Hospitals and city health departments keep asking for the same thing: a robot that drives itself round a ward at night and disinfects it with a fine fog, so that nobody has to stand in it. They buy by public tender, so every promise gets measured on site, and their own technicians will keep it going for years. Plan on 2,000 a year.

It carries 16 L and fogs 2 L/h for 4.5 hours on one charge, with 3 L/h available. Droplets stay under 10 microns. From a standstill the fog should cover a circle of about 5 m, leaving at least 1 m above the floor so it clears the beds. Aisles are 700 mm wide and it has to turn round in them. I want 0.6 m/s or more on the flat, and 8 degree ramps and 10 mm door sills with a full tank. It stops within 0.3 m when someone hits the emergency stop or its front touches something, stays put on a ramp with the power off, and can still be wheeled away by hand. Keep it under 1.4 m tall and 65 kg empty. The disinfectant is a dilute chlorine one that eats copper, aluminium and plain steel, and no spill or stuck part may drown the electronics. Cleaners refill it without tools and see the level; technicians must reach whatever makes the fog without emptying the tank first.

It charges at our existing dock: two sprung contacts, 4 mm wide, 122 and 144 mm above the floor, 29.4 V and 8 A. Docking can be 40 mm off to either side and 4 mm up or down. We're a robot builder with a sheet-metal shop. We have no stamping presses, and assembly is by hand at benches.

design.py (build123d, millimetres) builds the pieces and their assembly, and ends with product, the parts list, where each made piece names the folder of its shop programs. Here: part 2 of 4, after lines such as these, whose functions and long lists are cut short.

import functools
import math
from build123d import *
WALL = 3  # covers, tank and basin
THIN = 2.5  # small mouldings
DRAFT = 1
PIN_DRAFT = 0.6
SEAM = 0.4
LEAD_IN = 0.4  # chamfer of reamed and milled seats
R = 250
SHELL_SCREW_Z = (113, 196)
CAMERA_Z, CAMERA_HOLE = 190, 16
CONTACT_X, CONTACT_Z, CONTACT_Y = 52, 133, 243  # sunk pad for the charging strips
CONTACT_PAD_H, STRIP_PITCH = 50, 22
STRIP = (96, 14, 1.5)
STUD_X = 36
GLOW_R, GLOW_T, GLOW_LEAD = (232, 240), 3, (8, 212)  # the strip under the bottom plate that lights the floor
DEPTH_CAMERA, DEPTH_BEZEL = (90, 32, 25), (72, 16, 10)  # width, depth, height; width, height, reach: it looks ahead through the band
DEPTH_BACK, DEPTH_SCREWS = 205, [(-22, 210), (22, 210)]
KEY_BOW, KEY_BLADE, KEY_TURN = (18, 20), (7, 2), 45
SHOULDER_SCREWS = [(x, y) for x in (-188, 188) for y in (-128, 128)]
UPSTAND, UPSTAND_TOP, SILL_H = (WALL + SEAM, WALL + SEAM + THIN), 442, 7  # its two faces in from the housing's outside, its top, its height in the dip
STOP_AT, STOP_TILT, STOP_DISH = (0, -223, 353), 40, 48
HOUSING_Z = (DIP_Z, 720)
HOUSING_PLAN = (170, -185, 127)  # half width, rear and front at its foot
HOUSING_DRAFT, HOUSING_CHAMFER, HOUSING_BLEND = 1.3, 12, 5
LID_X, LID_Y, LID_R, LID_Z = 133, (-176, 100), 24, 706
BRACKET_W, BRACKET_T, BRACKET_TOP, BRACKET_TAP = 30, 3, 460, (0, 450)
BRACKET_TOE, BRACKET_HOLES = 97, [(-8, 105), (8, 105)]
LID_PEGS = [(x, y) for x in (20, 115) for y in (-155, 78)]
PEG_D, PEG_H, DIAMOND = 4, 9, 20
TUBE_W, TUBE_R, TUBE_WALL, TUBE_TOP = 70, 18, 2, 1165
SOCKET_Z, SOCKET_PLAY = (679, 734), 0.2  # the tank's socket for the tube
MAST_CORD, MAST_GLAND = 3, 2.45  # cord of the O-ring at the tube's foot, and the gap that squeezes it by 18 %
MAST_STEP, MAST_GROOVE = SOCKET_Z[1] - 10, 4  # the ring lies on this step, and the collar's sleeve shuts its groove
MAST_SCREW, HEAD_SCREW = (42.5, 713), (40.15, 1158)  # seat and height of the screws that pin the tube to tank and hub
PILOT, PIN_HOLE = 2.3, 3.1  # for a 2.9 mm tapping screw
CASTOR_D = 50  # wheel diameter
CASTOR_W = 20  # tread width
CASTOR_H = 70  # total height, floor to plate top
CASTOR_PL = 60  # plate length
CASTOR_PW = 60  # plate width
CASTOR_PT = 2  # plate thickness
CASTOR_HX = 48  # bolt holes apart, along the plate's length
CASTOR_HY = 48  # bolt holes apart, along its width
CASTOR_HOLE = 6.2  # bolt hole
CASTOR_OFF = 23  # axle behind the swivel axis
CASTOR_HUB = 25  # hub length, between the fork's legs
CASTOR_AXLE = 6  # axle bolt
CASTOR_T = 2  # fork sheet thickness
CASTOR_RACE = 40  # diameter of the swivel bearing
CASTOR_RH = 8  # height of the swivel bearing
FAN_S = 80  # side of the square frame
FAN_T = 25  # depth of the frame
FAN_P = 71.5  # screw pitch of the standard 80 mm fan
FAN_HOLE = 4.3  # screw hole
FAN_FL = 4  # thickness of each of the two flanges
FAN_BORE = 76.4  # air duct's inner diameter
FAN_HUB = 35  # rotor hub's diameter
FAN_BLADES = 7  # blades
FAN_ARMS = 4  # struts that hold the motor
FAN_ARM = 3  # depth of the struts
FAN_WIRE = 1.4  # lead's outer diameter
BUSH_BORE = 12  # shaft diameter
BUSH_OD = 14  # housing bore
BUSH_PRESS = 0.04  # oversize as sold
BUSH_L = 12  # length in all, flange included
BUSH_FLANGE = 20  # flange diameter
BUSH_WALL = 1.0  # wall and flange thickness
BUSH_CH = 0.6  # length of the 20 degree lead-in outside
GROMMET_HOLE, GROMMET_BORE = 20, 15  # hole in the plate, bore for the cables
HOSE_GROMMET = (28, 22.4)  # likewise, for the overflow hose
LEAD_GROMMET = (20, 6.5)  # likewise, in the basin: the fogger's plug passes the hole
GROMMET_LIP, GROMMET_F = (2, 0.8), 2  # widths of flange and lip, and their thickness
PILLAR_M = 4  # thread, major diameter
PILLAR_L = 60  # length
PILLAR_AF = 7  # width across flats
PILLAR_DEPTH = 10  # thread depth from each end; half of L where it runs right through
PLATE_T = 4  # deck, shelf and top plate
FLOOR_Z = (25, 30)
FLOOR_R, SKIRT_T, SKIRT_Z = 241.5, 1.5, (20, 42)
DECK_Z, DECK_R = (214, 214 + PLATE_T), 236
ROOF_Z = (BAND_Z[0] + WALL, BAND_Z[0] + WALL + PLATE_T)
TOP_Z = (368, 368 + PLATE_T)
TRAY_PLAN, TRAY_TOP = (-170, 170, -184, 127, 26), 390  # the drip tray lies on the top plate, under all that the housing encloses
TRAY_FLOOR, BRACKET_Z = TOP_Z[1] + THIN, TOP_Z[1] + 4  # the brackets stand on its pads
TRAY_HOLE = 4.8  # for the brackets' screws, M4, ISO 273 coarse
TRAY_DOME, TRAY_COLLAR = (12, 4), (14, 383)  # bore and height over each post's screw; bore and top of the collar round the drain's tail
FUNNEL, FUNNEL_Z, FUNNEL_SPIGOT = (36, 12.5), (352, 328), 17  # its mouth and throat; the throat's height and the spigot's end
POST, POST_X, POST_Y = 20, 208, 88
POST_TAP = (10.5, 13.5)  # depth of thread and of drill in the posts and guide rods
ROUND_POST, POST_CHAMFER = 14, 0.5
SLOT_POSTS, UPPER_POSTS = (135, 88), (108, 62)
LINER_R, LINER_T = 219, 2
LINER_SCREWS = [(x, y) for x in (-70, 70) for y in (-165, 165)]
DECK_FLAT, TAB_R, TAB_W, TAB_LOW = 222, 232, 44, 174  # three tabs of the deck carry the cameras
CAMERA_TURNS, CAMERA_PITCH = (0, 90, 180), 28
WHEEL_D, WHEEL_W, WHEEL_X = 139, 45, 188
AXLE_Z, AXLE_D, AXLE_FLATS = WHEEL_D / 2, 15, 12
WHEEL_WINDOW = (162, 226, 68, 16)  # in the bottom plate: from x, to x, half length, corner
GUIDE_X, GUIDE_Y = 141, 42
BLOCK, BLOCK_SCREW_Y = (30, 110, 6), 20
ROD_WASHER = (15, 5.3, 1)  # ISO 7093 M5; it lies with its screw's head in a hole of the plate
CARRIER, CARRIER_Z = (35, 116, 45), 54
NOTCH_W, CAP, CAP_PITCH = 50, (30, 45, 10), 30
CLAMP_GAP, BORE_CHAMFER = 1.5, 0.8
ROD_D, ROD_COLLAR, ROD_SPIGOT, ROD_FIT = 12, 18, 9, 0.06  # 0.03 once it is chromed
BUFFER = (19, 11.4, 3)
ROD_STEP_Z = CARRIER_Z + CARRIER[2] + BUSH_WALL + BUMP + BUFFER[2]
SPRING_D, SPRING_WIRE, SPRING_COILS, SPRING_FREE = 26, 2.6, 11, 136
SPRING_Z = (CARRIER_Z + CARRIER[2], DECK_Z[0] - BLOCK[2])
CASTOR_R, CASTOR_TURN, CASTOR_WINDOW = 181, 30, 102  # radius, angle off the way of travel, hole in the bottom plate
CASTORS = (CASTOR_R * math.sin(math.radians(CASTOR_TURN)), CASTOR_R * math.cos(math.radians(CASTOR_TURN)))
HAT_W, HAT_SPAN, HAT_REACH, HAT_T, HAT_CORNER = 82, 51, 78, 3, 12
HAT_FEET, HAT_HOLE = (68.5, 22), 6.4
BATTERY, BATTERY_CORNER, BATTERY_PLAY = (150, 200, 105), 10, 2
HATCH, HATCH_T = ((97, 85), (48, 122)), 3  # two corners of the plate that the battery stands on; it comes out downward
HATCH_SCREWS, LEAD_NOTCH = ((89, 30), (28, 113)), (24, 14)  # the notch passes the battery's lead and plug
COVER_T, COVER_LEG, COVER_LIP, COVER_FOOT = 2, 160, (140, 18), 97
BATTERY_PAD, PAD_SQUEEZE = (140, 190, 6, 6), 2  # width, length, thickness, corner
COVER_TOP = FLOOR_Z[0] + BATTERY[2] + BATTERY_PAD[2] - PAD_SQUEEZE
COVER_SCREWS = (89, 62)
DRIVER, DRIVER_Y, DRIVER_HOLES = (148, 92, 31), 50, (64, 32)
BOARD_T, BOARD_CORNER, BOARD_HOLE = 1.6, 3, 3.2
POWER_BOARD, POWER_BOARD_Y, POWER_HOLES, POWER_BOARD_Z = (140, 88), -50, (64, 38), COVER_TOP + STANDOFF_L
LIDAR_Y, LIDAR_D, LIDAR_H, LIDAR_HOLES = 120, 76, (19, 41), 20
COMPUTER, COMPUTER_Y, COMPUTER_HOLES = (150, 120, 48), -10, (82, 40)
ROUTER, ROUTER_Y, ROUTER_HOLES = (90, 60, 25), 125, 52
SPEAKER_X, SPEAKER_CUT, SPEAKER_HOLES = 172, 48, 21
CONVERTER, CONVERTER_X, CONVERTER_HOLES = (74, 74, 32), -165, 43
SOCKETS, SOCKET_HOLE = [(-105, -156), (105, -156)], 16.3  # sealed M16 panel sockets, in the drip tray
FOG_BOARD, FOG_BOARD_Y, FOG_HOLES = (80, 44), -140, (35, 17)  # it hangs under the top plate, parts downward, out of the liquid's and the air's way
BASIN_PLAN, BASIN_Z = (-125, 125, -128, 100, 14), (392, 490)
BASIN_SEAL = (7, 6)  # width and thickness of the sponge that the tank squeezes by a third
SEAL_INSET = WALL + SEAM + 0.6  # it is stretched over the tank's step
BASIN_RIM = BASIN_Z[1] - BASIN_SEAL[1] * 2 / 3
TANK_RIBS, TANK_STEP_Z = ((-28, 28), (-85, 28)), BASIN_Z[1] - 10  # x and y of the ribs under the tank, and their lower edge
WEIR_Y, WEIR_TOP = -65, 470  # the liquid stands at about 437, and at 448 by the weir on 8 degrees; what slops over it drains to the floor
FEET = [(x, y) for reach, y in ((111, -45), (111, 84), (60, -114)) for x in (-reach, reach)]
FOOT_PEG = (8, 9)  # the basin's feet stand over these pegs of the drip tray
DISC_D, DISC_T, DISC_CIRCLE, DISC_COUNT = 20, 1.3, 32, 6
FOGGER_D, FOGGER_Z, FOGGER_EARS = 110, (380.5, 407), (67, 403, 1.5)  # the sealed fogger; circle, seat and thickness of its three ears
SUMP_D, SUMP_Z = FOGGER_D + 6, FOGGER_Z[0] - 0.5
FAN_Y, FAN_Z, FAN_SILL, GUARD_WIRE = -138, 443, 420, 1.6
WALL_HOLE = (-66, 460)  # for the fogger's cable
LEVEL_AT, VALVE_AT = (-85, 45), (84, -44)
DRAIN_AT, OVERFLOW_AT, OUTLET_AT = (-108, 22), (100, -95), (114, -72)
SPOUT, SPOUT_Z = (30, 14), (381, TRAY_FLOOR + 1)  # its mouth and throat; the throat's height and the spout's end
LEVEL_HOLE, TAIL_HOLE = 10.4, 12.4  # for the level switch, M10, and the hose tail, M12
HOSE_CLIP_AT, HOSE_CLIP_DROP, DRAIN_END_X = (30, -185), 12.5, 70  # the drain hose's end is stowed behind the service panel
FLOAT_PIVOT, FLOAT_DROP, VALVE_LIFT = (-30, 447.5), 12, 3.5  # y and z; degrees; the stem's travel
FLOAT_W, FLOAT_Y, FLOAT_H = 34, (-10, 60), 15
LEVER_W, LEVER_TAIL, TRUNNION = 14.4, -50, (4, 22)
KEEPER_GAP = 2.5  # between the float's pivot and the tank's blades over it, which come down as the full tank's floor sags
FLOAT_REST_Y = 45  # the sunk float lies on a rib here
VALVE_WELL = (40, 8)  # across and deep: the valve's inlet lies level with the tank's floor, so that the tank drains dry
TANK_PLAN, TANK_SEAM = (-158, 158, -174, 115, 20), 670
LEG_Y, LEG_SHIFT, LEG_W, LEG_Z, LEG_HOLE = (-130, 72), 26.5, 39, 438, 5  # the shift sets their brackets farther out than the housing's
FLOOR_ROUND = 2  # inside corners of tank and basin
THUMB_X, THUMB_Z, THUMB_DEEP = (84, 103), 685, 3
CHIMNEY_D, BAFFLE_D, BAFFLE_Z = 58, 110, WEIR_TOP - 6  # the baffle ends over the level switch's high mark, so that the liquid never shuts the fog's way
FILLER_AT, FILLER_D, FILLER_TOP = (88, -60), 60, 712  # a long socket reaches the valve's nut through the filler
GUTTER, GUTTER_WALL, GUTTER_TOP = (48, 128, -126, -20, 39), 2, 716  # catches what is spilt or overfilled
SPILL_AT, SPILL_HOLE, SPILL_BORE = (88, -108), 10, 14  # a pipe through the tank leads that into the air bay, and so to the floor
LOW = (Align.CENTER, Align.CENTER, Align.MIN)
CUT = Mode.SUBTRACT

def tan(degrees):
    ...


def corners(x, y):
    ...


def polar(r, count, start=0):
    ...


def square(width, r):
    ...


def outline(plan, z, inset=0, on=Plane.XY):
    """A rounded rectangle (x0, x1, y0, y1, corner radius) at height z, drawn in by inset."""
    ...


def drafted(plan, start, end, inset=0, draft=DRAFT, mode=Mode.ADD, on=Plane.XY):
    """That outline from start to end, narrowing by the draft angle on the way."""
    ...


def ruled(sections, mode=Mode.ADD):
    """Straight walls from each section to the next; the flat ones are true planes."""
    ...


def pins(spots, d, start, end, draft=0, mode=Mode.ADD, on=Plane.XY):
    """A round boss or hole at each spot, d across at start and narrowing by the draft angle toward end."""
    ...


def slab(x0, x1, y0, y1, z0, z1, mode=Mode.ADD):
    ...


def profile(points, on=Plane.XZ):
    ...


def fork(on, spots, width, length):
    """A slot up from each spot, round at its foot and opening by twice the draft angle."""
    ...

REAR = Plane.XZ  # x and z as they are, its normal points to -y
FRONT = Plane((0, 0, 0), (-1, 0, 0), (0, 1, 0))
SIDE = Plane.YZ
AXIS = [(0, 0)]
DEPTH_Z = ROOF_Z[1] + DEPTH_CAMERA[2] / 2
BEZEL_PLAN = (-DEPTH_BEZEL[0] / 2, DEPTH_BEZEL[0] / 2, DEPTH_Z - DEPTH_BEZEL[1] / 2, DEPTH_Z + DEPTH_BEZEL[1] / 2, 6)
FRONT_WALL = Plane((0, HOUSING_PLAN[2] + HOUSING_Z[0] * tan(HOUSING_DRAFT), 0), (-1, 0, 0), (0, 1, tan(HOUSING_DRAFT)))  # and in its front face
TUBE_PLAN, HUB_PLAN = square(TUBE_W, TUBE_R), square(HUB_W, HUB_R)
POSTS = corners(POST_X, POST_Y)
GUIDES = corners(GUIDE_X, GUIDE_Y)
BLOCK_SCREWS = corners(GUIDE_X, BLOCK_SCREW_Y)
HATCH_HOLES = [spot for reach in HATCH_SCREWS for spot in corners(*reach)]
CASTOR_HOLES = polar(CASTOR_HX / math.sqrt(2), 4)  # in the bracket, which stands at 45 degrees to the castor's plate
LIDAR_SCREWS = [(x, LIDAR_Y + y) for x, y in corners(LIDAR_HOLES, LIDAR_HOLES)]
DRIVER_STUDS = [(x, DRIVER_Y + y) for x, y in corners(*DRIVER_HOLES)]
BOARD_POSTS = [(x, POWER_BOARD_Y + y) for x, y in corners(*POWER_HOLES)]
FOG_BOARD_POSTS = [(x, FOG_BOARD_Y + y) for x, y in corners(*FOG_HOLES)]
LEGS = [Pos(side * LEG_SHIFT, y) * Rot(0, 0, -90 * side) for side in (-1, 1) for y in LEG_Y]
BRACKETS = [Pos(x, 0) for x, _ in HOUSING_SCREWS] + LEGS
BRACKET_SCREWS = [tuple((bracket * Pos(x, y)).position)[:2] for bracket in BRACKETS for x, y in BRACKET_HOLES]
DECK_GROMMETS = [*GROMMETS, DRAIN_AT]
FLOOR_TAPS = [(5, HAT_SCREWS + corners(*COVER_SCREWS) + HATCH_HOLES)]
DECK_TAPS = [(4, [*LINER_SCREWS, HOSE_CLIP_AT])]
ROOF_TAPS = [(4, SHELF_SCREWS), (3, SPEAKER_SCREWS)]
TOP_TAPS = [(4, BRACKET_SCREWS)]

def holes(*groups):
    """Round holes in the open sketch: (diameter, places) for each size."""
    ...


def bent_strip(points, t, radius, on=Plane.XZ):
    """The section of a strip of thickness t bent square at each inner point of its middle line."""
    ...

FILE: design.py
def bottom_plate_blank():
    x0, x1, half, r = WHEEL_WINDOW
    with BuildSketch() as battery_way:
        RectangleRounded(BATTERY[0] + 2 * BATTERY_PLAY, BATTERY[1] + 2 * BATTERY_PLAY, BATTERY_CORNER + BATTERY_PLAY)
        with Locations((0, -BATTERY[1] / 2 - BATTERY_PLAY)):
            Rectangle(LEAD_NOTCH[0], 2 * LEAD_NOTCH[1])
        fillet(battery_way.vertices().filter_by_position(Axis.X, -LEAD_NOTCH[0], LEAD_NOTCH[0]), 5)
    with BuildSketch() as blank:
        Circle(FLOOR_R)
        with Locations(((x0 + x1) / 2, 0), (-(x0 + x1) / 2, 0)):
            RectangleRounded(x1 - x0, 2 * half, r, mode=CUT)
        add(battery_way.sketch, mode=CUT)
        holes((CASTOR_WINDOW, corners(*CASTORS)), (6.6, POSTS), (ROD_WASHER[0] + 2, GUIDES), (5.5, BLOCK_SCREWS), (GROMMET_HOLE, [GLOW_LEAD]), (HOSE_GROMMET[0], [OUTLET_AT]))
    return blank.sketch


def tapped_plate(blank, t, taps):
    with BuildPart() as plate:
        extrude(blank, t)
        for d, spots in taps:
            pins(spots, d, 0, t, mode=CUT)
    return plate.part


def make_bottom_plate():
    return tapped_plate(bottom_plate_blank(), FLOOR_Z[1] - FLOOR_Z[0], FLOOR_TAPS)


def hatch_blank():
    (x0, y0), (x1, y1) = HATCH
    with BuildSketch() as blank:
        Polygon((x0, -y0), (x0, y0), (x1, y1), (-x1, y1), (-x0, y0), (-x0, -y0), (-x1, -y1), (x1, -y1), align=None)
        fillet(blank.vertices(), 10)
        holes((5.5, HATCH_HOLES), (7, corners(*COVER_SCREWS)))  # the larger ones clear the tips of the cover's screws
    return blank.sketch


def make_battery_hatch():
    return tapped_plate(hatch_blank(), HATCH_T, [])


def make_skirt():
    with BuildPart() as skirt:
        with BuildSketch():
            Circle(FLOOR_R + SKIRT_T)
            Circle(FLOOR_R, mode=CUT)
        extrude(amount=SKIRT_Z[1] - SKIRT_Z[0])
    return skirt.part


def make_castor_bracket():
    leg, foot, top = HAT_SPAN + HAT_T / 2, FLOOR_Z[1] + HAT_T / 2, CASTOR_H + HAT_T / 2
    with BuildPart() as hat:
        extrude(bent_strip([(-HAT_REACH, foot), (-leg, foot), (-leg, top), (leg, top), (leg, foot), (HAT_REACH, foot)], HAT_T, HAT_T), HAT_W / 2, both=True)
        drafted((-HAT_REACH, HAT_REACH, -HAT_W / 2, HAT_W / 2, HAT_CORNER), FLOOR_Z[1], CASTOR_H + HAT_T, draft=0, mode=Mode.INTERSECT)
        pins(corners(*HAT_FEET), 5.5, FLOOR_Z[1], FLOOR_Z[1] + HAT_T, mode=CUT)
        pins(CASTOR_HOLES, HAT_HOLE, CASTOR_H, CASTOR_H + HAT_T, mode=CUT)
    return hat.part


def tapped_end(d, on):
    """A blind tapped hole into the face that lies in that plane: the thread, then the drill's core hole and point."""
    (thread, drill), core = POST_TAP, {6: 5, 5: 4.2, 4: 3.3, 3: 2.5}[d] / 2
    section = [(0, 0), (d / 2, 0), (d / 2, -thread), (core, -thread), (core, -drill), (0, -drill - core * tan(31))]
    with BuildPart() as hole:
        revolve(profile(section), Axis.Z)
    add(on.location * hole.part, mode=CUT)


UNDER = Plane((0, 0, 0), (1, 0, 0), (0, 0, -1))
POST_L = DECK_Z[0] - FLOOR_Z[1]


def make_post():
    with BuildPart() as post:
        Box(POST, POST, POST_L, align=LOW)
        tapped_end(6, UNDER)
        tapped_end(6, Plane.XY.offset(POST_L))
        for z in SHELL_SCREW_Z:
            tapped_end(4, Plane((0, -POST / 2, z - FLOOR_Z[1]), (1, 0, 0), (0, -1, 0)))
    return post.part


def round_post(length):
    with BuildPart() as post:
        Cylinder(ROUND_POST / 2, length, align=LOW)
        chamfer(post.edges().filter_by(GeomType.CIRCLE), POST_CHAMFER)
        tapped_end(6, UNDER)
        tapped_end(6, Plane.XY.offset(length))
    return post.part


SLOT_POST_L, UPPER_POST_L = ROOF_Z[0] - DECK_Z[1], TOP_Z[0] - ROOF_Z[1]


def make_slot_post():
    return round_post(SLOT_POST_L)


def make_upper_post():
    return round_post(UPPER_POST_L)


def deck_blank():
    with BuildSketch() as blank:
        Circle(DECK_R)
        with Locations((0, DECK_FLAT - DECK_R)):
            Rectangle(2 * DECK_FLAT, 2 * DECK_R, mode=Mode.INTERSECT)
        holes((6.6, POSTS + corners(*SLOT_POSTS)), (ROD_WASHER[0] + 2, GUIDES), (5.5, BLOCK_SCREWS), (GROMMET_HOLE, DECK_GROMMETS), (HOSE_GROMMET[0], [OVERFLOW_AT]),
              (3.4, LIDAR_SCREWS), (12, [(0, LIDAR_Y)]))
    return blank.sketch


def make_middle_deck():
    t = DECK_Z[1] - DECK_Z[0]
    with BuildPart() as tab:
        extrude(bent_strip([(DECK_FLAT, t / 2), (TAB_R - t / 2, t / 2), (TAB_R - t / 2, TAB_LOW - DECK_Z[0])], t, t), TAB_W / 2, both=True)
        pins([(0, CAMERA_Z - DECK_Z[0])], CAMERA_HOLE - 1, TAB_R - t, TAB_R, mode=CUT, on=SIDE)
        pins([(y, CAMERA_Z - DECK_Z[0]) for y in (-CAMERA_PITCH / 2, CAMERA_PITCH / 2)], 3.4, TAB_R - t, TAB_R, mode=CUT, on=SIDE)
    with BuildPart() as deck:
        add(tapped_plate(deck_blank(), t, DECK_TAPS))
        add([tab.part.rotate(Axis.Z, turn) for turn in CAMERA_TURNS])
    return deck.part


LINER_HOLES = [(ROUND_POST + 2, corners(*SLOT_POSTS)), (12, BLOCK_SCREWS), (GROMMET_HOLE + 2 * GROMMET_LIP[0] + 2, DECK_GROMMETS), (HOSE_GROMMET[0] + 2 * GROMMET_LIP[0] + 2, [OVERFLOW_AT]),
               (LIDAR_D + 2, [(0, LIDAR_Y)]), (4.5, [*LINER_SCREWS, HOSE_CLIP_AT])]


def make_slot_liner():
    with BuildPart() as liner:
        with BuildSketch():
            Circle(LINER_R)
            holes(*LINER_HOLES)
        extrude(amount=LINER_T)
    return liner.part


def roof_blank():
    with BuildSketch() as blank:
        Circle(DECK_R)
        holes((6.6, corners(*SLOT_POSTS) + corners(*UPPER_POSTS)), (4.5, SHOULDER_SCREWS), (GROMMET_HOLE, DECK_GROMMETS), (HOSE_GROMMET[0], [OVERFLOW_AT]),
              (SPEAKER_CUT, [(SPEAKER_X, 0)]), (3.4, DEPTH_SCREWS))
    return blank.sketch


def make_board_shelf():
    return tapped_plate(roof_blank(), ROOF_Z[1] - ROOF_Z[0], ROOF_TAPS)


def top_plate_blank():
    with BuildSketch() as blank:
        add(outline(TRAY_PLAN, 0, WALL))
        holes((6.6, corners(*UPPER_POSTS)), (SOCKET_HOLE + 5, SOCKETS), (TRAY_COLLAR[0] + 2, [DRAIN_AT]), (FUNNEL[0] + 2 * THIN, [OVERFLOW_AT]), (4.2, FOG_BOARD_POSTS))
    return blank.sketch


def make_top_plate():
    return tapped_plate(top_plate_blank(), PLATE_T, TOP_TAPS)


BRACKET_FACE = FRONT_WALL.offset(-UPSTAND[1])


def bracket_y(z):
    """Of the upright's outer face, which leans with the housing's wall."""
    return HOUSING_PLAN[2] - UPSTAND[1] - (z - HOUSING_Z[0]) * tan(HOUSING_DRAFT)


def bracket_line():
    """(y, z) along the middle of the strip: toe, corner and top."""
    foot = BRACKET_Z + BRACKET_T / 2
    return [(BRACKET_TOE, foot), *[(bracket_y(z) - BRACKET_T / 2, z) for z in (foot, BRACKET_TOP)]]


def make_housing_bracket():
    with BuildPart() as bracket:
        extrude(bent_strip(bracket_line(), BRACKET_T, BRACKET_T, SIDE), BRACKET_W / 2, both=True)
        pins(BRACKET_HOLES, 4.5, BRACKET_Z, BRACKET_Z + BRACKET_T, mode=CUT)
        pins([BRACKET_TAP], 4, 1, -BRACKET_T - 1, mode=CUT, on=BRACKET_FACE)  # M4
    return bracket.part


COVER_INSIDE = (BATTERY[0] / 2 + 0.5, BATTERY[1] / 2 + 0.5)


def make_battery_cover():
    t = COVER_T
    leg, lip, foot, top = COVER_INSIDE[0] + t / 2, COVER_INSIDE[1] + t / 2, FLOOR_Z[1] + t / 2, COVER_TOP + t / 2
    with BuildPart() as cover:
        extrude(bent_strip([(-COVER_FOOT, foot), (-leg, foot), (-leg, top), (leg, top), (leg, foot), (COVER_FOOT, foot)], t, t), COVER_LEG / 2, both=True)
        extrude(bent_strip([(-lip, COVER_TOP - COVER_LIP[1]), (-lip, top), (lip, top), (lip, COVER_TOP - COVER_LIP[1])], t, t, SIDE), COVER_LIP[0] / 2, both=True)
        pins(corners(*COVER_SCREWS) + corners(*HATCH_SCREWS[0]), 5.5, FLOOR_Z[1], FLOOR_Z[1] + t, mode=CUT)
        pins(DRIVER_STUDS, 4, COVER_TOP, COVER_TOP + t, mode=CUT)
        pins(BOARD_POSTS, 4.2, COVER_TOP, COVER_TOP + t, mode=CUT)
    return cover.part


def make_battery_pad():
    width, length, t, r = BATTERY_PAD
    with BuildPart() as pad:
        with BuildSketch():
            RectangleRounded(width, length, r)
        extrude(amount=t)
    return pad.part


def bare_board(size, spots):
    with BuildPart() as board:
        with BuildSketch():
            RectangleRounded(*size, BOARD_CORNER)
            holes((BOARD_HOLE, spots))
        extrude(amount=BOARD_T)
    return board.part


def make_power_board():
    return bare_board(POWER_BOARD, corners(*POWER_HOLES))


CARRIER_T = 3


def make_contact_carrier():
    """Lies in the front shell's pad; z points out. Its rim and middle bar part the two strips."""
    plan = (-CONTACT_X, CONTACT_X, -CONTACT_PAD_H / 2, CONTACT_PAD_H / 2, 4)
    with BuildPart() as carrier:
        drafted(plan, 0, CARRIER_T + 1, 0.3)
        for y in (-STRIP_PITCH / 2, STRIP_PITCH / 2):
            drafted((-STRIP[0] / 2, STRIP[0] / 2, y - STRIP[1] / 2, y + STRIP[1] / 2, 2), CARRIER_T, CARRIER_T + 1, -0.2, 0, CUT)
        pins(corners(STUD_X, STRIP_PITCH / 2), 4.5, 0, CARRIER_T, mode=CUT)
    return carrier.part


def strip_blank():
    with BuildSketch() as blank:
        RectangleRounded(STRIP[0], STRIP[1], 2)
        holes((4, [(-STUD_X, 0), (STUD_X, 0)]))
    return blank.sketch


def make_charging_strip():
    return tapped_plate(strip_blank(), STRIP[2], [])


# ======================================================================== Suspension
def make_guide_block():
    with BuildPart() as block:
        Box(*BLOCK, align=LOW)
        with Locations((0, -GUIDE_Y), (0, GUIDE_Y)):
            Hole(ROD_SPIGOT / 2)
        chamfer(block.edges().filter_by(GeomType.CIRCLE).group_by(Axis.Z)[-1], LEAD_IN)
        with Locations((0, -BLOCK_SCREW_Y), (0, BLOCK_SCREW_Y)):
            Hole(5 / 2)  # M5
    return block.part


def rod_line():
    """(diameter, z) up the guide rod, with z = 0 on the lower block; the long collar guides the spring and ends the travel."""
    spigot, slide = ROD_SPIGOT - ROD_FIT, ROD_D - ROD_FIT
    step, top, reach = ROD_STEP_Z - FLOOR_Z[1] - BLOCK[2], POST_L - 2 * BLOCK[2], BLOCK[2] - 0.5
    return [(spigot - 1, -reach), (spigot, 0.5 - reach), (spigot, 0), (slide - 0.6, 0), (slide, 1), (slide, step), (ROD_COLLAR, step), (ROD_COLLAR, top),
            (spigot, top), (spigot, top + reach - 0.5), (spigot - 1, top + reach)]


def make_guide_rod():
    line = [(d / 2, z) for d, z in rod_line()]
    with BuildPart() as rod:
        revolve(profile([(0, line[0][1]), *line, (0, line[-1][1])]), Axis.Z)
        tapped_end(5, UNDER.offset(-line[0][1]))
        tapped_end(5, Plane.XY.offset(line[-1][1]))
    return rod.part


AXLE_SEAT = AXLE_Z - AXLE_FLATS / 2 - CARRIER_Z
NOTCH_FLOOR = AXLE_SEAT + AXLE_FLATS - CLAMP_GAP
AXLE_SLOT = AXLE_D + 0.1
CAP_SCREWS = [(0, -CAP_PITCH / 2), (0, CAP_PITCH / 2)]


def make_wheel_carrier():
    width, length, height = CARRIER
    with BuildPart() as carrier:
        Box(*CARRIER, align=LOW)
        slab(-width, width, -NOTCH_W / 2, NOTCH_W / 2, NOTCH_FLOOR, height, CUT)
        slab(-width, width, -AXLE_SLOT / 2, AXLE_SLOT / 2, AXLE_SEAT, height, CUT)
        pins([(0, -GUIDE_Y), (0, GUIDE_Y)], BUSH_OD, 0, height, mode=CUT)
        chamfer(carrier.edges().filter_by(GeomType.CIRCLE), BORE_CHAMFER)
        pins(CAP_SCREWS, 6, 0, NOTCH_FLOOR, mode=CUT)
    return carrier.part


def make_axle_cap():
    with BuildPart() as cap:
        Box(*CAP, align=LOW)
        with Locations(*CAP_SCREWS):
            Hole(6.6 / 2)
    return cap.part


def ring(outside, inside, z0, z1):
    with BuildPart() as part:
        with BuildSketch(Plane.XY.offset(z0)):
            Circle(outside / 2)
            Circle(inside / 2, mode=CUT)
        extrude(amount=z1 - z0)
    return part.part


def make_spring():
    return ring(SPRING_D, SPRING_D - 2 * SPRING_WIRE, 0, SPRING_Z[1] - SPRING_Z[0])


def make_buffer():
    return ring(BUFFER[0], BUFFER[1], 0, BUFFER[2])


# ======================================================================== Atomizer and tank
DISCS = polar(DISC_CIRCLE, DISC_COUNT)
FOGGER_SCREWS = polar(FOGGER_EARS[0], 3, 90)
FAN_SCREWS = [(x, FAN_Z + z) for x, z in corners(FAN_P / 2, FAN_P / 2)]
BASIN_FLOOR = BASIN_Z[0] + WALL


def tub(plan, top, low, inset, mode):
    """An open vessel's outside, or with an inset its inside, with a rounded floor."""
    with BuildPart() as body:
        drafted(plan, top, low + inset, inset)
        fillet(body.edges().group_by(Axis.Z)[0], FLOOR_ROUND + WALL - inset)
    add(body.part, mode=mode)


def funnel(sizes, top, throat, end, grow, mode):
    """At the overflow: a cone from the mouth down to the throat and a spigot under it; grown by a wall, its outside."""
    mouth, bore = (d / 2 + grow for d in sizes)
    with BuildPart() as body:
        revolve(profile([(0, top), (mouth, top), (bore, throat), (bore - (throat - end) * tan(PIN_DRAFT), end), (0, end)]), Axis.Z)
    add(Pos(*OVERFLOW_AT) * body.part, mode=mode)


def tray_hollows(grow, mode):
    """Blind from below: a dome over each post's screw, and the pegs for the basin's feet."""
    pins(corners(*UPPER_POSTS), TRAY_DOME[0] + 2 * grow, TOP_Z[1], TOP_Z[1] + TRAY_DOME[1] + grow, DRAFT, mode)
    pins(FEET, FOOT_PEG[0] - 2 * (THIN - grow), TOP_Z[1], TRAY_FLOOR + FOOT_PEG[1] - THIN + grow, DRAFT, mode)


def make_drip_tray():
    """Catches what is spilt, leaks or condenses inside the housing, and leads it to the overflow hose. Each hole in its floor is clamped shut or has a collar."""
    low, (bore, collar) = TOP_Z[1], TRAY_COLLAR
    with BuildPart() as pad:
        drafted((-BRACKET_W / 2 - 1, BRACKET_W / 2 + 1, BRACKET_TOE - 1, bracket_y(BRACKET_Z) - BRACKET_T, 2), TRAY_FLOOR, BRACKET_Z)
    with BuildPart() as tray:
        tub(TRAY_PLAN, TRAY_TOP, low, 0, Mode.ADD)
        tub(TRAY_PLAN, TRAY_TOP, low, THIN, CUT)
        add([bracket * pad.part for bracket in BRACKETS])
        pins(BRACKET_SCREWS, TRAY_HOLE, low, BRACKET_Z, mode=CUT)
        pins(SOCKETS, SOCKET_HOLE, low, TRAY_FLOOR, mode=CUT)
        tray_hollows(THIN, Mode.ADD)
        tray_hollows(0, CUT)
        pins([DRAIN_AT], bore + 2 * THIN, TRAY_FLOOR, collar, DRAFT)
        pins([DRAIN_AT], bore, low, collar, -DRAFT, CUT)
        funnel(FUNNEL, TRAY_FLOOR, *FUNNEL_Z, (FUNNEL_SPIGOT - FUNNEL[1]) / 2, Mode.ADD)
        funnel(FUNNEL, TRAY_FLOOR, *FUNNEL_Z, 0, CUT)
    return tray.part


LEVER_Z = (FLOAT_PIVOT[1] - WALL / 2, FLOAT_PIVOT[1] + WALL / 2)
FLOAT_PLAN = (VALVE_AT[0] - FLOAT_W / 2, VALVE_AT[0] + FLOAT_W / 2, *FLOAT_Y, 8)

def make_float():
    with BuildPart() as cup:
        tub(FLOAT_PLAN, LEVER_Z[0], LEVER_Z[0] - FLOAT_H, 0, Mode.ADD)
        tub(FLOAT_PLAN, LEVER_Z[0], LEVER_Z[0] - FLOAT_H, WALL, CUT)
    return cup.part


def make_float_lever():
    """It is the float's lid too."""
    x, (d, length) = VALVE_AT[0], TRUNNION
    with BuildPart() as lever:
        drafted(FLOAT_PLAN, *LEVER_Z, draft=0)
        drafted((x - LEVER_W / 2, x + LEVER_W / 2, LEVER_TAIL, FLOAT_Y[0] + 5, 3), *LEVER_Z, draft=0)
        pins([FLOAT_PIVOT], d, x - length / 2, x + length / 2, on=SIDE)
    return lever.part


def float_seat():
    """On the basin's floor: two slotted lugs for the trunnions, with a web between them, and the rib that the sunk float lies on."""
    x, (y, z) = VALVE_AT[0], FLOAT_PIVOT
    sunk = z - (FLOAT_REST_Y + 1 - y) * tan(FLOAT_DROP) - (FLOAT_H + WALL / 2) / math.cos(math.radians(FLOAT_DROP))
    with BuildPart() as seat:
        for side in (-1, 1):
            middle = x + side * (LEVER_W + WALL - 0.4) / 2
            drafted((middle - WALL / 2, middle + WALL / 2, y - 8, y + 8, 0), BASIN_FLOOR, z + 5, draft=PIN_DRAFT)
        drafted((x - LEVER_W / 2 - 1, x + LEVER_W / 2 + 1, y - 1.3, y + 1.3, 0), BASIN_FLOOR, z - 10, draft=PIN_DRAFT)
        extrude(fork(SIDE.offset(x), [FLOAT_PIVOT], TRUNNION[0] + 0.3, 6), TRUNNION[1], both=True, mode=CUT)
        drafted((x - 10, x + 10, FLOAT_REST_Y - 1.2, FLOAT_REST_Y + 1.2, 0), BASIN_FLOOR, sunk, draft=PIN_DRAFT)
    return seat.part


def make_basin():
    """The fan blows into the air bay at the rear and over the weir into the wet basin. The air bay takes any overflow, and drains through its spout."""
    low, top = BASIN_Z[0], BASIN_RIM
    wall_y = -BASIN_PLAN[2] - 2.3
    with BuildPart() as duct:  # its bore; under the sill the wall stays
        pins([(0, FAN_Z)], FAN_BORE, -FAN_Y, wall_y - 5, DRAFT, on=REAR)
        drafted(BASIN_PLAN, FAN_SILL, low, (top - FAN_SILL) * tan(DRAFT), mode=CUT)
    with BuildPart() as inner:  # the weir and six seats
        drafted((BASIN_PLAN[0], BASIN_PLAN[1], WEIR_Y - 1.7, WEIR_Y + 1.7, 0), BASIN_FLOOR, WEIR_TOP, draft=PIN_DRAFT)
        side, front = BASIN_PLAN[1], BASIN_PLAN[3]
        seats = [(x - 1.8, x + 1.8, front - 9, front, 0) for x in TANK_RIBS[0]] + [(*sorted((k * side, k * (side - 8))), y - 1.8, y + 1.8, 0) for k in (-1, 1) for y in TANK_RIBS[1]]
        for seat in seats:  # the tank's ribs stand on these
            drafted(seat, BASIN_FLOOR, TANK_STEP_Z, draft=PIN_DRAFT)
        tub(BASIN_PLAN, top, low, WALL / 2, Mode.INTERSECT)
    with BuildPart() as basin:
        tub(BASIN_PLAN, top, low, 0, Mode.ADD)
        tub(BASIN_PLAN, top, low, WALL, CUT)
        add(inner.part)
        add(float_seat())
        pins([(0, FAN_Z)], FAN_BORE + 5, wall_y, -FAN_Y, DRAFT, on=REAR)  # the fan's duct and bosses
        pins(FAN_SCREWS, 7.6, wall_y, -FAN_Y, DRAFT, on=REAR)
        add(duct.part, mode=CUT)
        pins(FAN_SCREWS, 2.9, -FAN_Y, wall_y - 5, PIN_DRAFT, CUT, REAR)
        pins([WALL_HOLE], LEAD_GROMMET[0], -FAN_Y, wall_y - 5, mode=CUT, on=REAR)
        pins(AXIS, SUMP_D + 2 * WALL, low, SUMP_Z - WALL, DRAFT)
        pins(AXIS, SUMP_D, BASIN_FLOOR, SUMP_Z, DRAFT, CUT)
        pins(FOGGER_SCREWS, 6.4, BASIN_FLOOR, FOGGER_EARS[1], DRAFT)
        pins(FOGGER_SCREWS, PILOT, FOGGER_EARS[1], low + 1.8, mode=CUT)  # blind, so that the floor stays tight
        pins(FEET, FOOT_PEG[0] + 5.6, low, TRAY_FLOOR, DRAFT)
        pins(FEET, FOOT_PEG[0] + 0.6, TRAY_FLOOR, low, PIN_DRAFT, CUT)
        pins(FEET, FOOT_PEG[0] + 2.2, TRAY_FLOOR, TRAY_FLOOR + 1, 45, CUT)
        funnel(SPOUT, BASIN_FLOOR, *SPOUT_Z, WALL, Mode.ADD)
        funnel(SPOUT, BASIN_FLOOR, *SPOUT_Z, 0, CUT)
        pins([LEVEL_AT], LEVEL_HOLE, low, BASIN_FLOOR, mode=CUT)
        pins([DRAIN_AT], TAIL_HOLE, low, BASIN_FLOOR, mode=CUT)
    return basin.part


def make_basin_seal():
    width, t = BASIN_SEAL
    with BuildPart() as seal:
        extrude(outline(BASIN_PLAN, 0, SEAL_INSET - width), t)
        extrude(outline(BASIN_PLAN, 0, SEAL_INSET), t, mode=CUT)
    return seal.part


def make_atomizer_board():
    return bare_board(FOG_BOARD, corners(*FOG_HOLES))


CHIMNEY_FOOT = CHIMNEY_D + 1 + 2 * (TANK_SEAM - BASIN_Z[1]) * tan(DRAFT)
SPILL_FOOT = SPILL_BORE + 2 * (TANK_SEAM - BASIN_Z[1]) * tan(PIN_DRAFT)
VALVE_Z = BASIN_Z[1] - VALVE_WELL[1]


def tank_leg():
    """As it lies on a bracket: a channel round the upright, with a lead-in at its foot."""
    def section(z, side, flange, out):
        half = LEG_W / 2 - side
        return outline((-half, half, bracket_y(z) - flange, bracket_y(z) + out, 0), z)

    root, taper = BASIN_Z[1], (BASIN_Z[1] - LEG_Z) * tan(PIN_DRAFT)
    with BuildPart() as leg:
        ruled([section(root, 0, 14, WALL), section(LEG_Z, taper, 6, WALL)])
        ruled([section(root, WALL, 20, 0), section(LEG_Z + 3, WALL - taper, 20, 0), section(LEG_Z, WALL - taper - 0.1, 20, 1)], CUT)
        pins([BRACKET_TAP], LEG_HOLE, -1, WALL + 1, mode=CUT, on=BRACKET_FACE)
    return leg.part


def make_tank():
    low, ribs, leg = BASIN_Z[1], TANK_STEP_Z, tank_leg()
    x, (y, z) = VALVE_AT[0], FLOAT_PIVOT
    with BuildPart() as under:  # a step that sits in the basin's rim, ribs, and the baffle that turns the air down over the discs
        for rib in TANK_RIBS[1]:
            drafted((BASIN_PLAN[0], BASIN_PLAN[1], rib - 0.9, rib + 0.9, 0), low, ribs)
        for rib in TANK_RIBS[0]:
            drafted((rib - 0.9, rib + 0.9, BASIN_PLAN[2], BASIN_PLAN[3], 0), low, ribs)
        drafted(BASIN_PLAN, low, ribs, WALL + 1.4, mode=Mode.INTERSECT)
        pins(AXIS, BAFFLE_D + 2, low, ribs, mode=CUT)
    with BuildPart() as tank:
        drafted(BASIN_PLAN, low, ribs, WALL + SEAM, 1.5)
        drafted(BASIN_PLAN, low, ribs, WALL + SEAM + 2.2, -DRAFT, CUT)
        tub(TANK_PLAN, TANK_SEAM, low, 0, Mode.ADD)
        tub(TANK_PLAN, TANK_SEAM, low, WALL, CUT)
        add(under.part)
        pins(AXIS, BAFFLE_D + 5, low, BAFFLE_Z, PIN_DRAFT)
        pins(AXIS, BAFFLE_D, low, BAFFLE_Z, -PIN_DRAFT, CUT)
        pins(AXIS, CHIMNEY_FOOT + 2 * WALL, low, TANK_SEAM, DRAFT)
        pins(AXIS, CHIMNEY_FOOT, low, TANK_SEAM, DRAFT, CUT)
        pins([SPILL_AT], SPILL_FOOT + 2 * THIN, low, TANK_SEAM, PIN_DRAFT)
        pins([SPILL_AT], SPILL_FOOT, low, TANK_SEAM, PIN_DRAFT, CUT)
        pins([VALVE_AT], VALVE_WELL[0] + 2 * WALL, low, VALVE_Z, DRAFT)
        pins([VALVE_AT], VALVE_WELL[0], low + WALL, VALVE_Z + WALL, DRAFT, CUT)
        pins([VALVE_AT], 14.4, VALVE_Z, VALVE_Z + WALL, mode=CUT)
        for blade in ((x - 5, x + 5, y - 1.2, y + 1.2, 0), (x - 1.2, x + 1.2, y, y + 7, 0)):  # they keep the float's trunnions in their slots
            drafted(blade, VALVE_Z, z + TRUNNION[0] / 2 + KEEPER_GAP, draft=PIN_DRAFT)
        add([place * leg for place in LEGS])
    return tank.part


def make_tank_top(drilled=True):
    """Its skirt is the pale band under the lids."""
    under, rear, (ledge, mouth) = LID_Z - WALL, TANK_PLAN[2] + 0.6, SOCKET_Z
    with BuildPart() as top:
        drafted(TANK_PLAN, TANK_SEAM, LID_Z)
        drafted(TANK_PLAN, TANK_SEAM, under, WALL, mode=CUT)
        pins(AXIS, CHIMNEY_D + 1 + 2 * WALL, TANK_SEAM, ledge - WALL, -PIN_DRAFT)
        drafted(TUBE_PLAN, under, ledge - WALL, -WALL - 0.5, PIN_DRAFT)  # the tube stands in this socket, so that condensate runs back into the chimney
        drafted(TUBE_PLAN, LID_Z, mouth, -MAST_GLAND - 2.4, PIN_DRAFT)
        drafted((-3.5, 3.5, -MAST_SCREW[0] - 0.05, -TUBE_W / 2 - 3, 1), LID_Z, MAST_SCREW[1] + 5, draft=PIN_DRAFT)  # pad for the screw
        drafted(TUBE_PLAN, ledge, MAST_STEP, -SOCKET_PLAY, -PIN_DRAFT, CUT)
        drafted(TUBE_PLAN, MAST_STEP, mouth, -MAST_GLAND, -PIN_DRAFT, CUT)
        drafted(TUBE_PLAN, mouth, mouth - 2, -MAST_GLAND - 0.7, 20, CUT)  # lead-in for the O-ring
        pins(AXIS, CHIMNEY_D + 1, TANK_SEAM, ledge, DRAFT, CUT)
        drafted(GUTTER, LID_Z, GUTTER_TOP)
        drafted(GUTTER, LID_Z, GUTTER_TOP, GUTTER_WALL, -DRAFT, CUT)
        pins([SPILL_AT], SPILL_BORE + 2 * THIN, TANK_SEAM, under, -PIN_DRAFT)
        pins([SPILL_AT], SPILL_BORE, TANK_SEAM, under, PIN_DRAFT, CUT)
        pins([SPILL_AT], SPILL_HOLE, under, LID_Z, mode=CUT)
        pins([FILLER_AT], FILLER_D + 2 * THIN, LID_Z, FILLER_TOP, DRAFT)
        pins([FILLER_AT], FILLER_D, FILLER_TOP, under, PIN_DRAFT, CUT)
        pins([(side * x, y) for x, y in LID_PEGS for side in (-1, 1)], PEG_D, LID_Z, LID_Z + PEG_H, PIN_DRAFT)
        drafted((THUMB_X[0] - THIN, THUMB_X[1] + THIN, rear + 2, rear + THUMB_DEEP + THIN, 1), under, THUMB_Z - THIN)
        drafted((*THUMB_X, rear - 3, rear + THUMB_DEEP, 1), LID_Z, THUMB_Z, mode=CUT)  # thumb hollow under the filler lid
        if drilled:
            pins([(0, MAST_SCREW[1])], PILOT, MAST_SCREW[0] + 1, TUBE_W / 2, mode=CUT, on=REAR)
    return top.part


def make_filler_cap():
    """A soft bung with a grip bar and a breather, whose bead catches under the neck; z = 0 on the neck's rim."""
    with BuildPart() as cap:
        pins(AXIS, FILLER_D + 10, 0, 2, DRAFT)
        pins(AXIS, FILLER_D + 0.6, 0, -12, PIN_DRAFT)
        revolve(profile([(FILLER_D / 2 - 1, -9), (FILLER_D / 2 + 0.1, -9), (FILLER_D / 2 + 0.8, -9.8), (FILLER_D / 2 - 0.2, -12), (FILLER_D / 2 - 1, -12)]), Axis.Z)
        pins(AXIS, FILLER_D - 4, 2, -10, DRAFT, CUT)
        drafted((-FILLER_D / 2 + 1, FILLER_D / 2 - 1, -1, 1, 0), -10, 2)
        pins([(0, 14)], 2, -12, -10, mode=CUT)
    return cap.part


# ======================================================================== Bought units from the catalogue
def make_castor_plate():
    with BuildPart() as plate:
        with Locations((0, 0, -CASTOR_PT / 2)):
            Box(CASTOR_PL, CASTOR_PW, CASTOR_PT)
        fillet(plate.edges().filter_by(Axis.Z), 2.5 * CASTOR_PT)
        with GridLocations(CASTOR_HX, CASTOR_HY, 2, 2):
            Hole(CASTOR_HOLE / 2)
        with Locations((0, 0, -CASTOR_PT)):  # upper ball race
            Cone(0.36 * CASTOR_RACE, 0.46 * CASTOR_RACE, 0.45 * CASTOR_RH, rotation=(180, 0, 0), align=(Align.CENTER, Align.CENTER, Align.MIN))
        floor = CASTOR_PT + CASTOR_RH + CASTOR_T
        with Locations((0, 0, -floor / 2 - 0.2)):  # king pin, riveted under the fork
            Cylinder(CASTOR_AXLE / 2 + 1, floor + 0.4 - CASTOR_PT)
        with Locations((0, 0, -floor - 0.2)):
            Cone(0.8 * CASTOR_AXLE + 1, 0.6 * CASTOR_AXLE, 0.3 * CASTOR_AXLE, rotation=(180, 0, 0), align=(Align.CENTER, Align.CENTER, Align.MIN))
        Cylinder(0.8 * CASTOR_AXLE, CASTOR_PT, mode=Mode.SUBTRACT)  # the pin's head lies sunk in the plate
    return plate.part


def make_castor_fork():
    top, axle = -CASTOR_PT - CASTOR_RH, CASTOR_D / 2 - CASTOR_H
    with BuildPart() as fork:
        with BuildSketch(Plane.YZ):  # bent sheet: a crown and two legs
            with Locations((0, top - CASTOR_H)):
                RectangleRounded(CASTOR_HUB + 2 * CASTOR_T, 2 * CASTOR_H, 2.5 * CASTOR_T)
                RectangleRounded(CASTOR_HUB, 2 * CASTOR_H - 2 * CASTOR_T, 1.5 * CASTOR_T, mode=Mode.SUBTRACT)
        extrude(amount=2 * CASTOR_D, both=True)
        with BuildSketch(Plane.XZ):  # outline from the side
            with Locations((-CASTOR_OFF, axle)):
                Circle(1.3 * CASTOR_AXLE)
            with Locations((0, top - CASTOR_RH / 2)):
                Rectangle(CASTOR_RACE, CASTOR_RH)
            make_hull()
        extrude(amount=CASTOR_D, both=True, mode=Mode.INTERSECT)
        with Locations((0, 0, top)):  # lower ball race
            Cone(CASTOR_RACE / 2, 0.46 * CASTOR_RACE, 0.5 * CASTOR_RH, align=(Align.CENTER, Align.CENTER, Align.MIN))
        with Locations((0, 0, top)):
            Cylinder(CASTOR_AXLE / 2 + 1.1, 3 * CASTOR_RH, mode=Mode.SUBTRACT)
        with Locations(Location((-CASTOR_OFF, 0, axle), (90, 0, 0))):
            Cylinder(CASTOR_AXLE / 2, CASTOR_HUB + 2 * CASTOR_T + 1.4 * CASTOR_AXLE)
        for side in (-1, 1):  # bolt head and nut
            with BuildSketch(Plane((-CASTOR_OFF, side * (CASTOR_HUB / 2 + CASTOR_T), axle), (1, 0, 0), (0, side, 0))):
                RegularPolygon(0.8 * CASTOR_AXLE, 6, major_radius=False)
            extrude(amount=0.65 * CASTOR_AXLE)
    return fork.part


def make_castor_wheel():
    with BuildPart() as wheel:
        with Locations(Location((-CASTOR_OFF, 0, CASTOR_D / 2 - CASTOR_H), (90, 0, 0))):
            Cylinder(CASTOR_D / 2, CASTOR_W)
        fillet(wheel.edges().filter_by(GeomType.CIRCLE), 0.16 * CASTOR_W)
        for side in (-1, 1):
            with Locations(Location((-CASTOR_OFF, side * CASTOR_W / 2, CASTOR_D / 2 - CASTOR_H), (90, 0, 0))):
                Cylinder(0.38 * CASTOR_D, 0.06 * CASTOR_W, mode=Mode.SUBTRACT)  # the rim lies in from the tread
                Cylinder(0.33 * CASTOR_D, 0.6 * CASTOR_W, mode=Mode.SUBTRACT)
        with Locations(Location((-CASTOR_OFF, 0, CASTOR_D / 2 - CASTOR_H), (90, 0, 0))):
            Cylinder(0.9 * CASTOR_AXLE + 2, CASTOR_HUB - 0.4)
            Cylinder(CASTOR_AXLE / 2 + 0.1, 2 * CASTOR_HUB, mode=Mode.SUBTRACT)
    return wheel.part


def make_fan_frame():
    with BuildPart() as frame:
        with BuildSketch(Plane.XY, Plane.XY.offset(FAN_T - FAN_FL)):
            RectangleRounded(FAN_S, FAN_S, (FAN_S - FAN_P) * 0.42)
        extrude(amount=FAN_FL)
        with Locations((0, 0, FAN_T / 2)):
            Cylinder(FAN_S / 2 - 0.2, FAN_T)
            Cylinder(FAN_BORE / 2, FAN_T, mode=Mode.SUBTRACT)
        with Locations((0, 0, FAN_ARM / 2)):
            Cylinder(FAN_HUB / 2, FAN_ARM)  # motor's base, with the circuit board inside
        reach = (FAN_BORE + 1 - FAN_HUB) / 2 + 1
        for k in range(FAN_ARMS):
            with Locations(Location((0, 0, 0), (0, 0, 360 / FAN_ARMS * k - 90)) * Location((FAN_HUB / 2 - 1 + reach / 2, 0, FAN_ARM / 2))):
                Box(reach, 2 * FAN_WIRE + 1.4, FAN_ARM)
        with Locations(*[(x, y, FAN_T / 2) for x in (-FAN_P / 2, FAN_P / 2) for y in (-FAN_P / 2, FAN_P / 2)]):
            Cylinder(FAN_HOLE / 2, FAN_T, mode=Mode.SUBTRACT)
        with Locations((0, -FAN_HUB / 2 + 1 - FAN_S / 2, FAN_WIRE / 2)):
            Box(2 * FAN_WIRE + 0.1, FAN_S, FAN_WIRE + 0.1, mode=Mode.SUBTRACT)  # the leads' channel, out through the flange
    return frame.part


def make_fan_rotor():
    low, high = FAN_ARM + 0.4, FAN_T - 0.5
    tall, tip = high - low - 0.8, FAN_BORE / 2 - 0.012 * FAN_S - 0.1
    with BuildPart() as blade:
        for r, lean in ((FAN_HUB / 2 - 0.6, 48), (tip + 2, 28)):
            c, s = math.cos(math.radians(lean)), math.sin(math.radians(lean))
            half = tall / s / 2 * 0.94
            with BuildSketch(Plane((r, 0, (low + high) / 2), (0, c, s), (1, 0, 0))):
                with BuildLine():
                    ThreePointArc((-half, 0), (0, half * 0.14 + 0.5 + FAN_S / 150), (half, 0))
                    ThreePointArc((half, 0), (0, half * 0.14), (-half, 0))
                make_face()
        loft()
        with Locations((0, 0, (low + high) / 2)):
            Cylinder(tip, high - low, mode=Mode.INTERSECT)
    with BuildPart() as rotor:
        with Locations((0, 0, (low + high) / 2)):
            Cylinder(FAN_HUB / 2, high - low)
        fillet(rotor.edges().group_by(Axis.Z)[-1], FAN_HUB * 0.04)
        for k in range(FAN_BLADES):
            add(blade.part.rotate(Axis.Z, 360 / FAN_BLADES * k))
    return rotor.part


def make_bush():
    lead = BUSH_CH * math.tan(math.radians(20))
    with BuildPart() as bush:
        with Locations((0, 0, BUSH_WALL - BUSH_L)):
            Cylinder((BUSH_OD + BUSH_PRESS) / 2, BUSH_L, align=(Align.CENTER, Align.CENTER, Align.MIN))
        chamfer(bush.edges().filter_by(GeomType.CIRCLE).sort_by(Axis.Z)[0], BUSH_CH, lead, reference=bush.faces().filter_by(GeomType.CYLINDER)[0])
        Cylinder(BUSH_FLANGE / 2, BUSH_WALL, align=(Align.CENTER, Align.CENTER, Align.MIN))
        Cylinder(BUSH_BORE / 2, 3 * BUSH_L, mode=Mode.SUBTRACT)
        fillet(bush.edges().filter_by(GeomType.CIRCLE).group_by(Axis.Z)[-1].sort_by(SortBy.RADIUS)[0], 0.9 * BUSH_WALL)  # the bend
        with Locations((0, -BUSH_FLANGE / 2, 0)):
            Box(0.1 + 0.008 * BUSH_OD, BUSH_FLANGE, 3 * BUSH_L, mode=Mode.SUBTRACT)  # the joint
    return bush.part


def make_grommet(hole=GROMMET_HOLE, bore=GROMMET_BORE, t=PLATE_T):
    """z = 0 on the plate's upper face."""
    with BuildPart() as grommet:
        pins(AXIS, hole + 2 * GROMMET_LIP[0], 0, GROMMET_F)
        fillet(grommet.edges().group_by(Axis.Z)[-1], 0.4 * GROMMET_F)
        pins(AXIS, hole, 0, -t)
        pins(AXIS, hole + 2 * GROMMET_LIP[1], -t, -t - GROMMET_F, 35)  # the tapered lip that is pushed through
        pins(AXIS, bore, GROMMET_F, -t - GROMMET_F, mode=CUT)
    return grommet.part


def make_pillar():
    up = (Align.CENTER, Align.CENTER, Align.MIN)
    with BuildPart() as standoff:
        Cylinder(0.59 * PILLAR_AF, PILLAR_L, align=up)
        chamfer(standoff.edges().filter_by(GeomType.CIRCLE), 0.08 * PILLAR_AF)  # turned ends, which cut the hexagon's corners
        with BuildSketch():
            RegularPolygon(PILLAR_AF / 2, 6, major_radius=False, rotation=30)
        extrude(amount=PILLAR_L, mode=Mode.INTERSECT)
        with Locations((0, 0, 0), (0, 0, PILLAR_L - PILLAR_DEPTH)):
            Cylinder(PILLAR_M / 2, PILLAR_DEPTH, align=up, mode=Mode.SUBTRACT)  # threads, at their major diameter
    return standoff.part


# ======================================================================== Other bought units
AXLE_SHOULDER = GUIDE_X + CARRIER[0] / 2 - WHEEL_X
AXLE_END = AXLE_SHOULDER - CARRIER[0] - 3
MOTOR_BEARINGS = (-22.5, 25)  # 6002-2RS, 15 x 32 x 9
DRUM_D, DRUM_END = 112, 35.5
STATOR_Z, BRAKE_Z = (-13, 14), (16, 24.5, 28, 31)  # a 27 mm stack gives 4 N m; the brake's magnet, its gap for the disc, its back plate


def make_motor_shaft():
    """The hub motor's axis is z, its middle at the origin; the leads leave through the shaft's inner end."""
    with BuildPart() as shaft:
        pins(AXIS, AXLE_D, AXLE_END, MOTOR_BEARINGS[1] + 9)
        for side in (-1, 1):
            slab(side * AXLE_FLATS / 2, side * AXLE_D, -AXLE_D, AXLE_D, AXLE_END, AXLE_SHOULDER, CUT)
        pins(AXIS, 20, AXLE_SHOULDER, MOTOR_BEARINGS[0])
        pins(AXIS, 7.5, AXLE_END, 0, mode=CUT)
    return shaft.part


def make_motor_stator():
    with BuildPart() as stator:
        with BuildSketch(Plane.XY.offset(STATOR_Z[0])):
            Circle(48.5)
            with PolarLocations(41, 27):
                SlotOverall(18, 3, mode=CUT)
            holes((AXLE_D, AXIS), (13, polar(20, 6)))
        extrude(amount=STATOR_Z[1] - STATOR_Z[0])
    return stator.part


def make_motor_encoder():
    return ring(62, 42, STATOR_Z[0] - 2.5, STATOR_Z[0])


def make_motor_magnets():
    return ring(104, 98, STATOR_Z[0] - 1, STATOR_Z[1] + 1)


def make_brake_magnet():
    """Fast on the shaft. Its springs clamp the disc unless the coil is fed."""
    low, face, plate, top = BRAKE_Z
    with BuildPart() as magnet:
        revolve(profile([(AXLE_D / 2, low), (48, low), (48, face), (30, face), (30, plate), (48, plate), (48, top), (21, top), (21, face - 1), (AXLE_D / 2, face - 1)]), Axis.Z)
    return magnet.part


def make_brake_disc():
    """Splined into the drum."""
    return ring(104, 62, BRAKE_Z[1] + 0.2, BRAKE_Z[2] - 0.2)


def make_motor_drum():
    inner, outer = MOTOR_BEARINGS
    section = [(16, inner), (DRUM_D / 2, inner), (DRUM_D / 2, DRUM_END), (20, DRUM_END + 2), (0, DRUM_END + 2), (0, outer + 10), (13, outer + 10), (13, outer + 9), (16, outer + 9), (16, outer), (19.5, outer),
               (19.5, DRUM_END - 3.5), (52, DRUM_END - 3.5), (52, inner + 3.5), (19.5, inner + 3.5), (19.5, inner + 9), (16, inner + 9)]
    with BuildPart() as drum:
        revolve(profile(section), Axis.Z)
    return drum.part


def make_tyre():
    with BuildPart() as tyre:
        add(ring(WHEEL_D, DRUM_D, -WHEEL_W / 2, WHEEL_W / 2))
        fillet(tyre.edges().filter_by(GeomType.CIRCLE).group_by(SortBy.RADIUS)[-1], 9)
        for z in (-7, 7):
            add(ring(WHEEL_D + 1, WHEEL_D - 4, z - 1, z + 1), mode=CUT)
    return tyre.part


def make_bearing_inner():
    return ring(20.4, AXLE_D, 0, 9)


def make_bearing_outer():
    return ring(32, 20.5, 0, 9)


def make_battery():
    with BuildPart() as pack:
        Box(*BATTERY, align=LOW)
        fillet(pack.edges().filter_by(Axis.Z), BATTERY_CORNER)
        fillet(pack.edges().filter_by(Plane.XY), 3)
    return pack.part


def flanged_case(size, ears, spots, d):
    """A metal case with cooling fins on a 3 mm foot plate, whose ears reach out to x = ears."""
    width, length, height = size
    with BuildPart() as case:
        drafted((-ears, ears, -length / 2, length / 2, 3), 0, 3, draft=0)
        drafted((-width / 2, width / 2, -length / 2, length / 2, 3), 3, height, draft=0)
        with Locations((0, 0, height)):
            with GridLocations(7, 1, int(width / 14), 1):
                Box(4, length, 8, mode=CUT)
        pins(spots, d, 0, 3, mode=CUT)
    return case.part


def make_servo_driver():
    return flanged_case((DRIVER[0] - 38, *DRIVER[1:]), DRIVER[0] / 2, corners(*DRIVER_HOLES), 4.5)


def make_computer():
    return flanged_case(COMPUTER, COMPUTER_HOLES[0] + 6, corners(*COMPUTER_HOLES), 4.5)


def make_router():
    return flanged_case(ROUTER, ROUTER_HOLES + 6, [(-ROUTER_HOLES, 0), (ROUTER_HOLES, 0)], 4.5)


def make_converter():
    return flanged_case(CONVERTER, CONVERTER_HOLES + 6, [(-CONVERTER_HOLES, 0), (CONVERTER_HOLES, 0)], 4.5)


def make_depth_camera():
    """Stands on the board shelf. With 87 x 58 degrees it sees the floor from 0.55 m ahead, and the head's height from 1.7 m."""
    width, depth, height = DEPTH_CAMERA
    front = DEPTH_BACK + depth
    with BuildPart() as camera:
        drafted((-width / 2, width / 2, DEPTH_BACK, front, 3), ROOF_Z[1], ROOF_Z[1] + height, draft=0)
        drafted(BEZEL_PLAN, front, front + DEPTH_BEZEL[2], draft=0, on=FRONT)
        pins([(x, DEPTH_Z) for x in (-25, -8, 8, 25)], 9, front + DEPTH_BEZEL[2], front + DEPTH_BEZEL[2] - 0.5, mode=CUT, on=FRONT)  # lenses and projector
        pins(DEPTH_SCREWS, 3, ROOF_Z[1], ROOF_Z[1] + 6, mode=CUT)
    return camera.part


def make_speaker():
    with BuildPart() as speaker:
        drafted(square(52, 5), 0, -3, draft=0)
        revolve(profile([(0, 0), (23, 0), (19, 18), (20, 18), (20, 32), (0, 32)]), Axis.Z)
        revolve(profile([(0, -3), (22, -3), (8, 10), (0, 7)]), Axis.Z, mode=CUT)
        pins(corners(SPEAKER_HOLES, SPEAKER_HOLES), 3.4, 0, -3, mode=CUT)
    return speaker.part


def make_lidar_base():
    with BuildPart() as base:
        pins(AXIS, LIDAR_D, 0, LIDAR_H[0])
        pins(AXIS, 20, LIDAR_H[0], LIDAR_H[0] + 10)
        pins(corners(LIDAR_HOLES, LIDAR_HOLES), 3, 0, 7, mode=CUT)
    return base.part


def make_lidar_rotor():
    with BuildPart() as rotor:
        pins(AXIS, LIDAR_D - 3, LIDAR_H[0] + 0.1, LIDAR_H[1], 4)
        fillet(rotor.edges().group_by(Axis.Z)[-1], 4)
        pins(AXIS, 20.1, LIDAR_H[0], LIDAR_H[0] + 10.1, mode=CUT)
        pins([(-11, 30), (11, 30)], 11, 28, LIDAR_D, mode=CUT, on=FRONT)  # laser and lens
    return rotor.part


def make_camera():
    """Looks along z; z = 0 on the back of the deck's tab."""
    with BuildPart() as camera:
        drafted((-18, 18, -15, 15, 3), 0, -16, draft=0)
        pins(AXIS, 14, 0, R - TAB_R + 2.5)
        pins(AXIS, 9, R - TAB_R + 1.5, R - TAB_R + 3, mode=CUT)
        pins([(-CAMERA_PITCH / 2, 0), (CAMERA_PITCH / 2, 0)], 3, 0, -7, mode=CUT)
    return camera.part


STOP_DEEP, STOP_PLUG, STOP_TRAVEL, BUTTON_DEEP, RELEASE_DEEP, CHARGER_DEEP = 30, 12, 4, 34, 28, 20


def make_stop_body():
    with BuildPart() as body:
        pins(AXIS, 25, 0.5, 4)
        pins(AXIS, 22, 0.5, -15)
        pins(AXIS, 19, -15, -STOP_DEEP)
        pins(AXIS, 14.1, 4, -4 - STOP_TRAVEL, mode=CUT)
        slab(-6, 6, -2, 5, -STOP_DEEP, 5 - STOP_DEEP, CUT)  # the plug's socket
    return body.part


def make_stop_plug():
    """Keyed, four ways: pushed onto the contact block while the shoulder is held a hand's width up."""
    with BuildPart() as plug:
        pins(AXIS, 18, -STOP_DEEP, -STOP_DEEP - STOP_PLUG)
        slab(-5.9, 5.9, -1.9, 4.9, -STOP_DEEP, 4.9 - STOP_DEEP)
        slab(-3, 3, 8, 11, -STOP_DEEP, -STOP_DEEP - STOP_PLUG + 3)  # its latch
    return plug.part


def make_stop_head():
    with BuildPart() as head:
        with BuildSketch(Plane.XZ):
            with BuildLine():
                Polyline((0, 17), (0, -4), (7, -4), (7, 4.5 + STOP_TRAVEL), (16, 4.5 + STOP_TRAVEL), (16, 13))
                RadiusArc((16, 13), (0, 17), -36)
            make_face()
        revolve(axis=Axis.Z)
        pins(polar(17.2, 10), 4, 0, 20, mode=CUT)  # grip for the twist release
    return head.part


def make_stop_legend():
    return ring(STOP_DISH - 1, 22.2, 0, 0.5)


def panel_nut(across, bore, height):
    with BuildPart() as nut:
        with BuildSketch():
            RegularPolygon(across / 2, 6, major_radius=False)
            Circle(bore / 2, mode=CUT)
        extrude(amount=height)
    return nut.part


def make_button_body(deep=BUTTON_DEEP):
    with BuildPart() as body:
        pins(AXIS, 28, 0, 2.5, 20)
        pins(AXIS, 22, 0, -16)
        pins(AXIS, 20, -16, -deep)
        pins(AXIS, 21, 2.5, 0.5, mode=CUT)
        pins(AXIS, 15.1, 2.5, -6, mode=CUT)
    return body.part


def make_button_lamp():
    return ring(21, 15.1, 0.5, 2.6)


def make_button_cap():
    with BuildPart() as cap:
        pins(AXIS, 15, -3, 2.8)
        fillet(cap.edges().group_by(Axis.Z)[-1], 0.5)
    return cap.part


def make_key_barrel():
    with BuildPart() as barrel:
        add(make_button_cap())
        pins(AXIS, 15, -3, -5.9)
        drafted((-KEY_BLADE[0] / 2, KEY_BLADE[0] / 2, -KEY_BLADE[1] / 2, KEY_BLADE[1] / 2, 0), 3, -5, draft=0, mode=CUT)
    return barrel.part


def make_power_key():
    (width, length), (blade, t) = KEY_BOW, KEY_BLADE
    with BuildPart() as key:
        with BuildSketch(Plane.XZ):
            with Locations((0, 0.5)):
                Rectangle(blade, 11)
            with Locations((0, 5 + length / 2)):
                RectangleRounded(width, length, 6)
            holes((4, [(0, length)]))
        extrude(amount=t / 2, both=True)
    return key.part
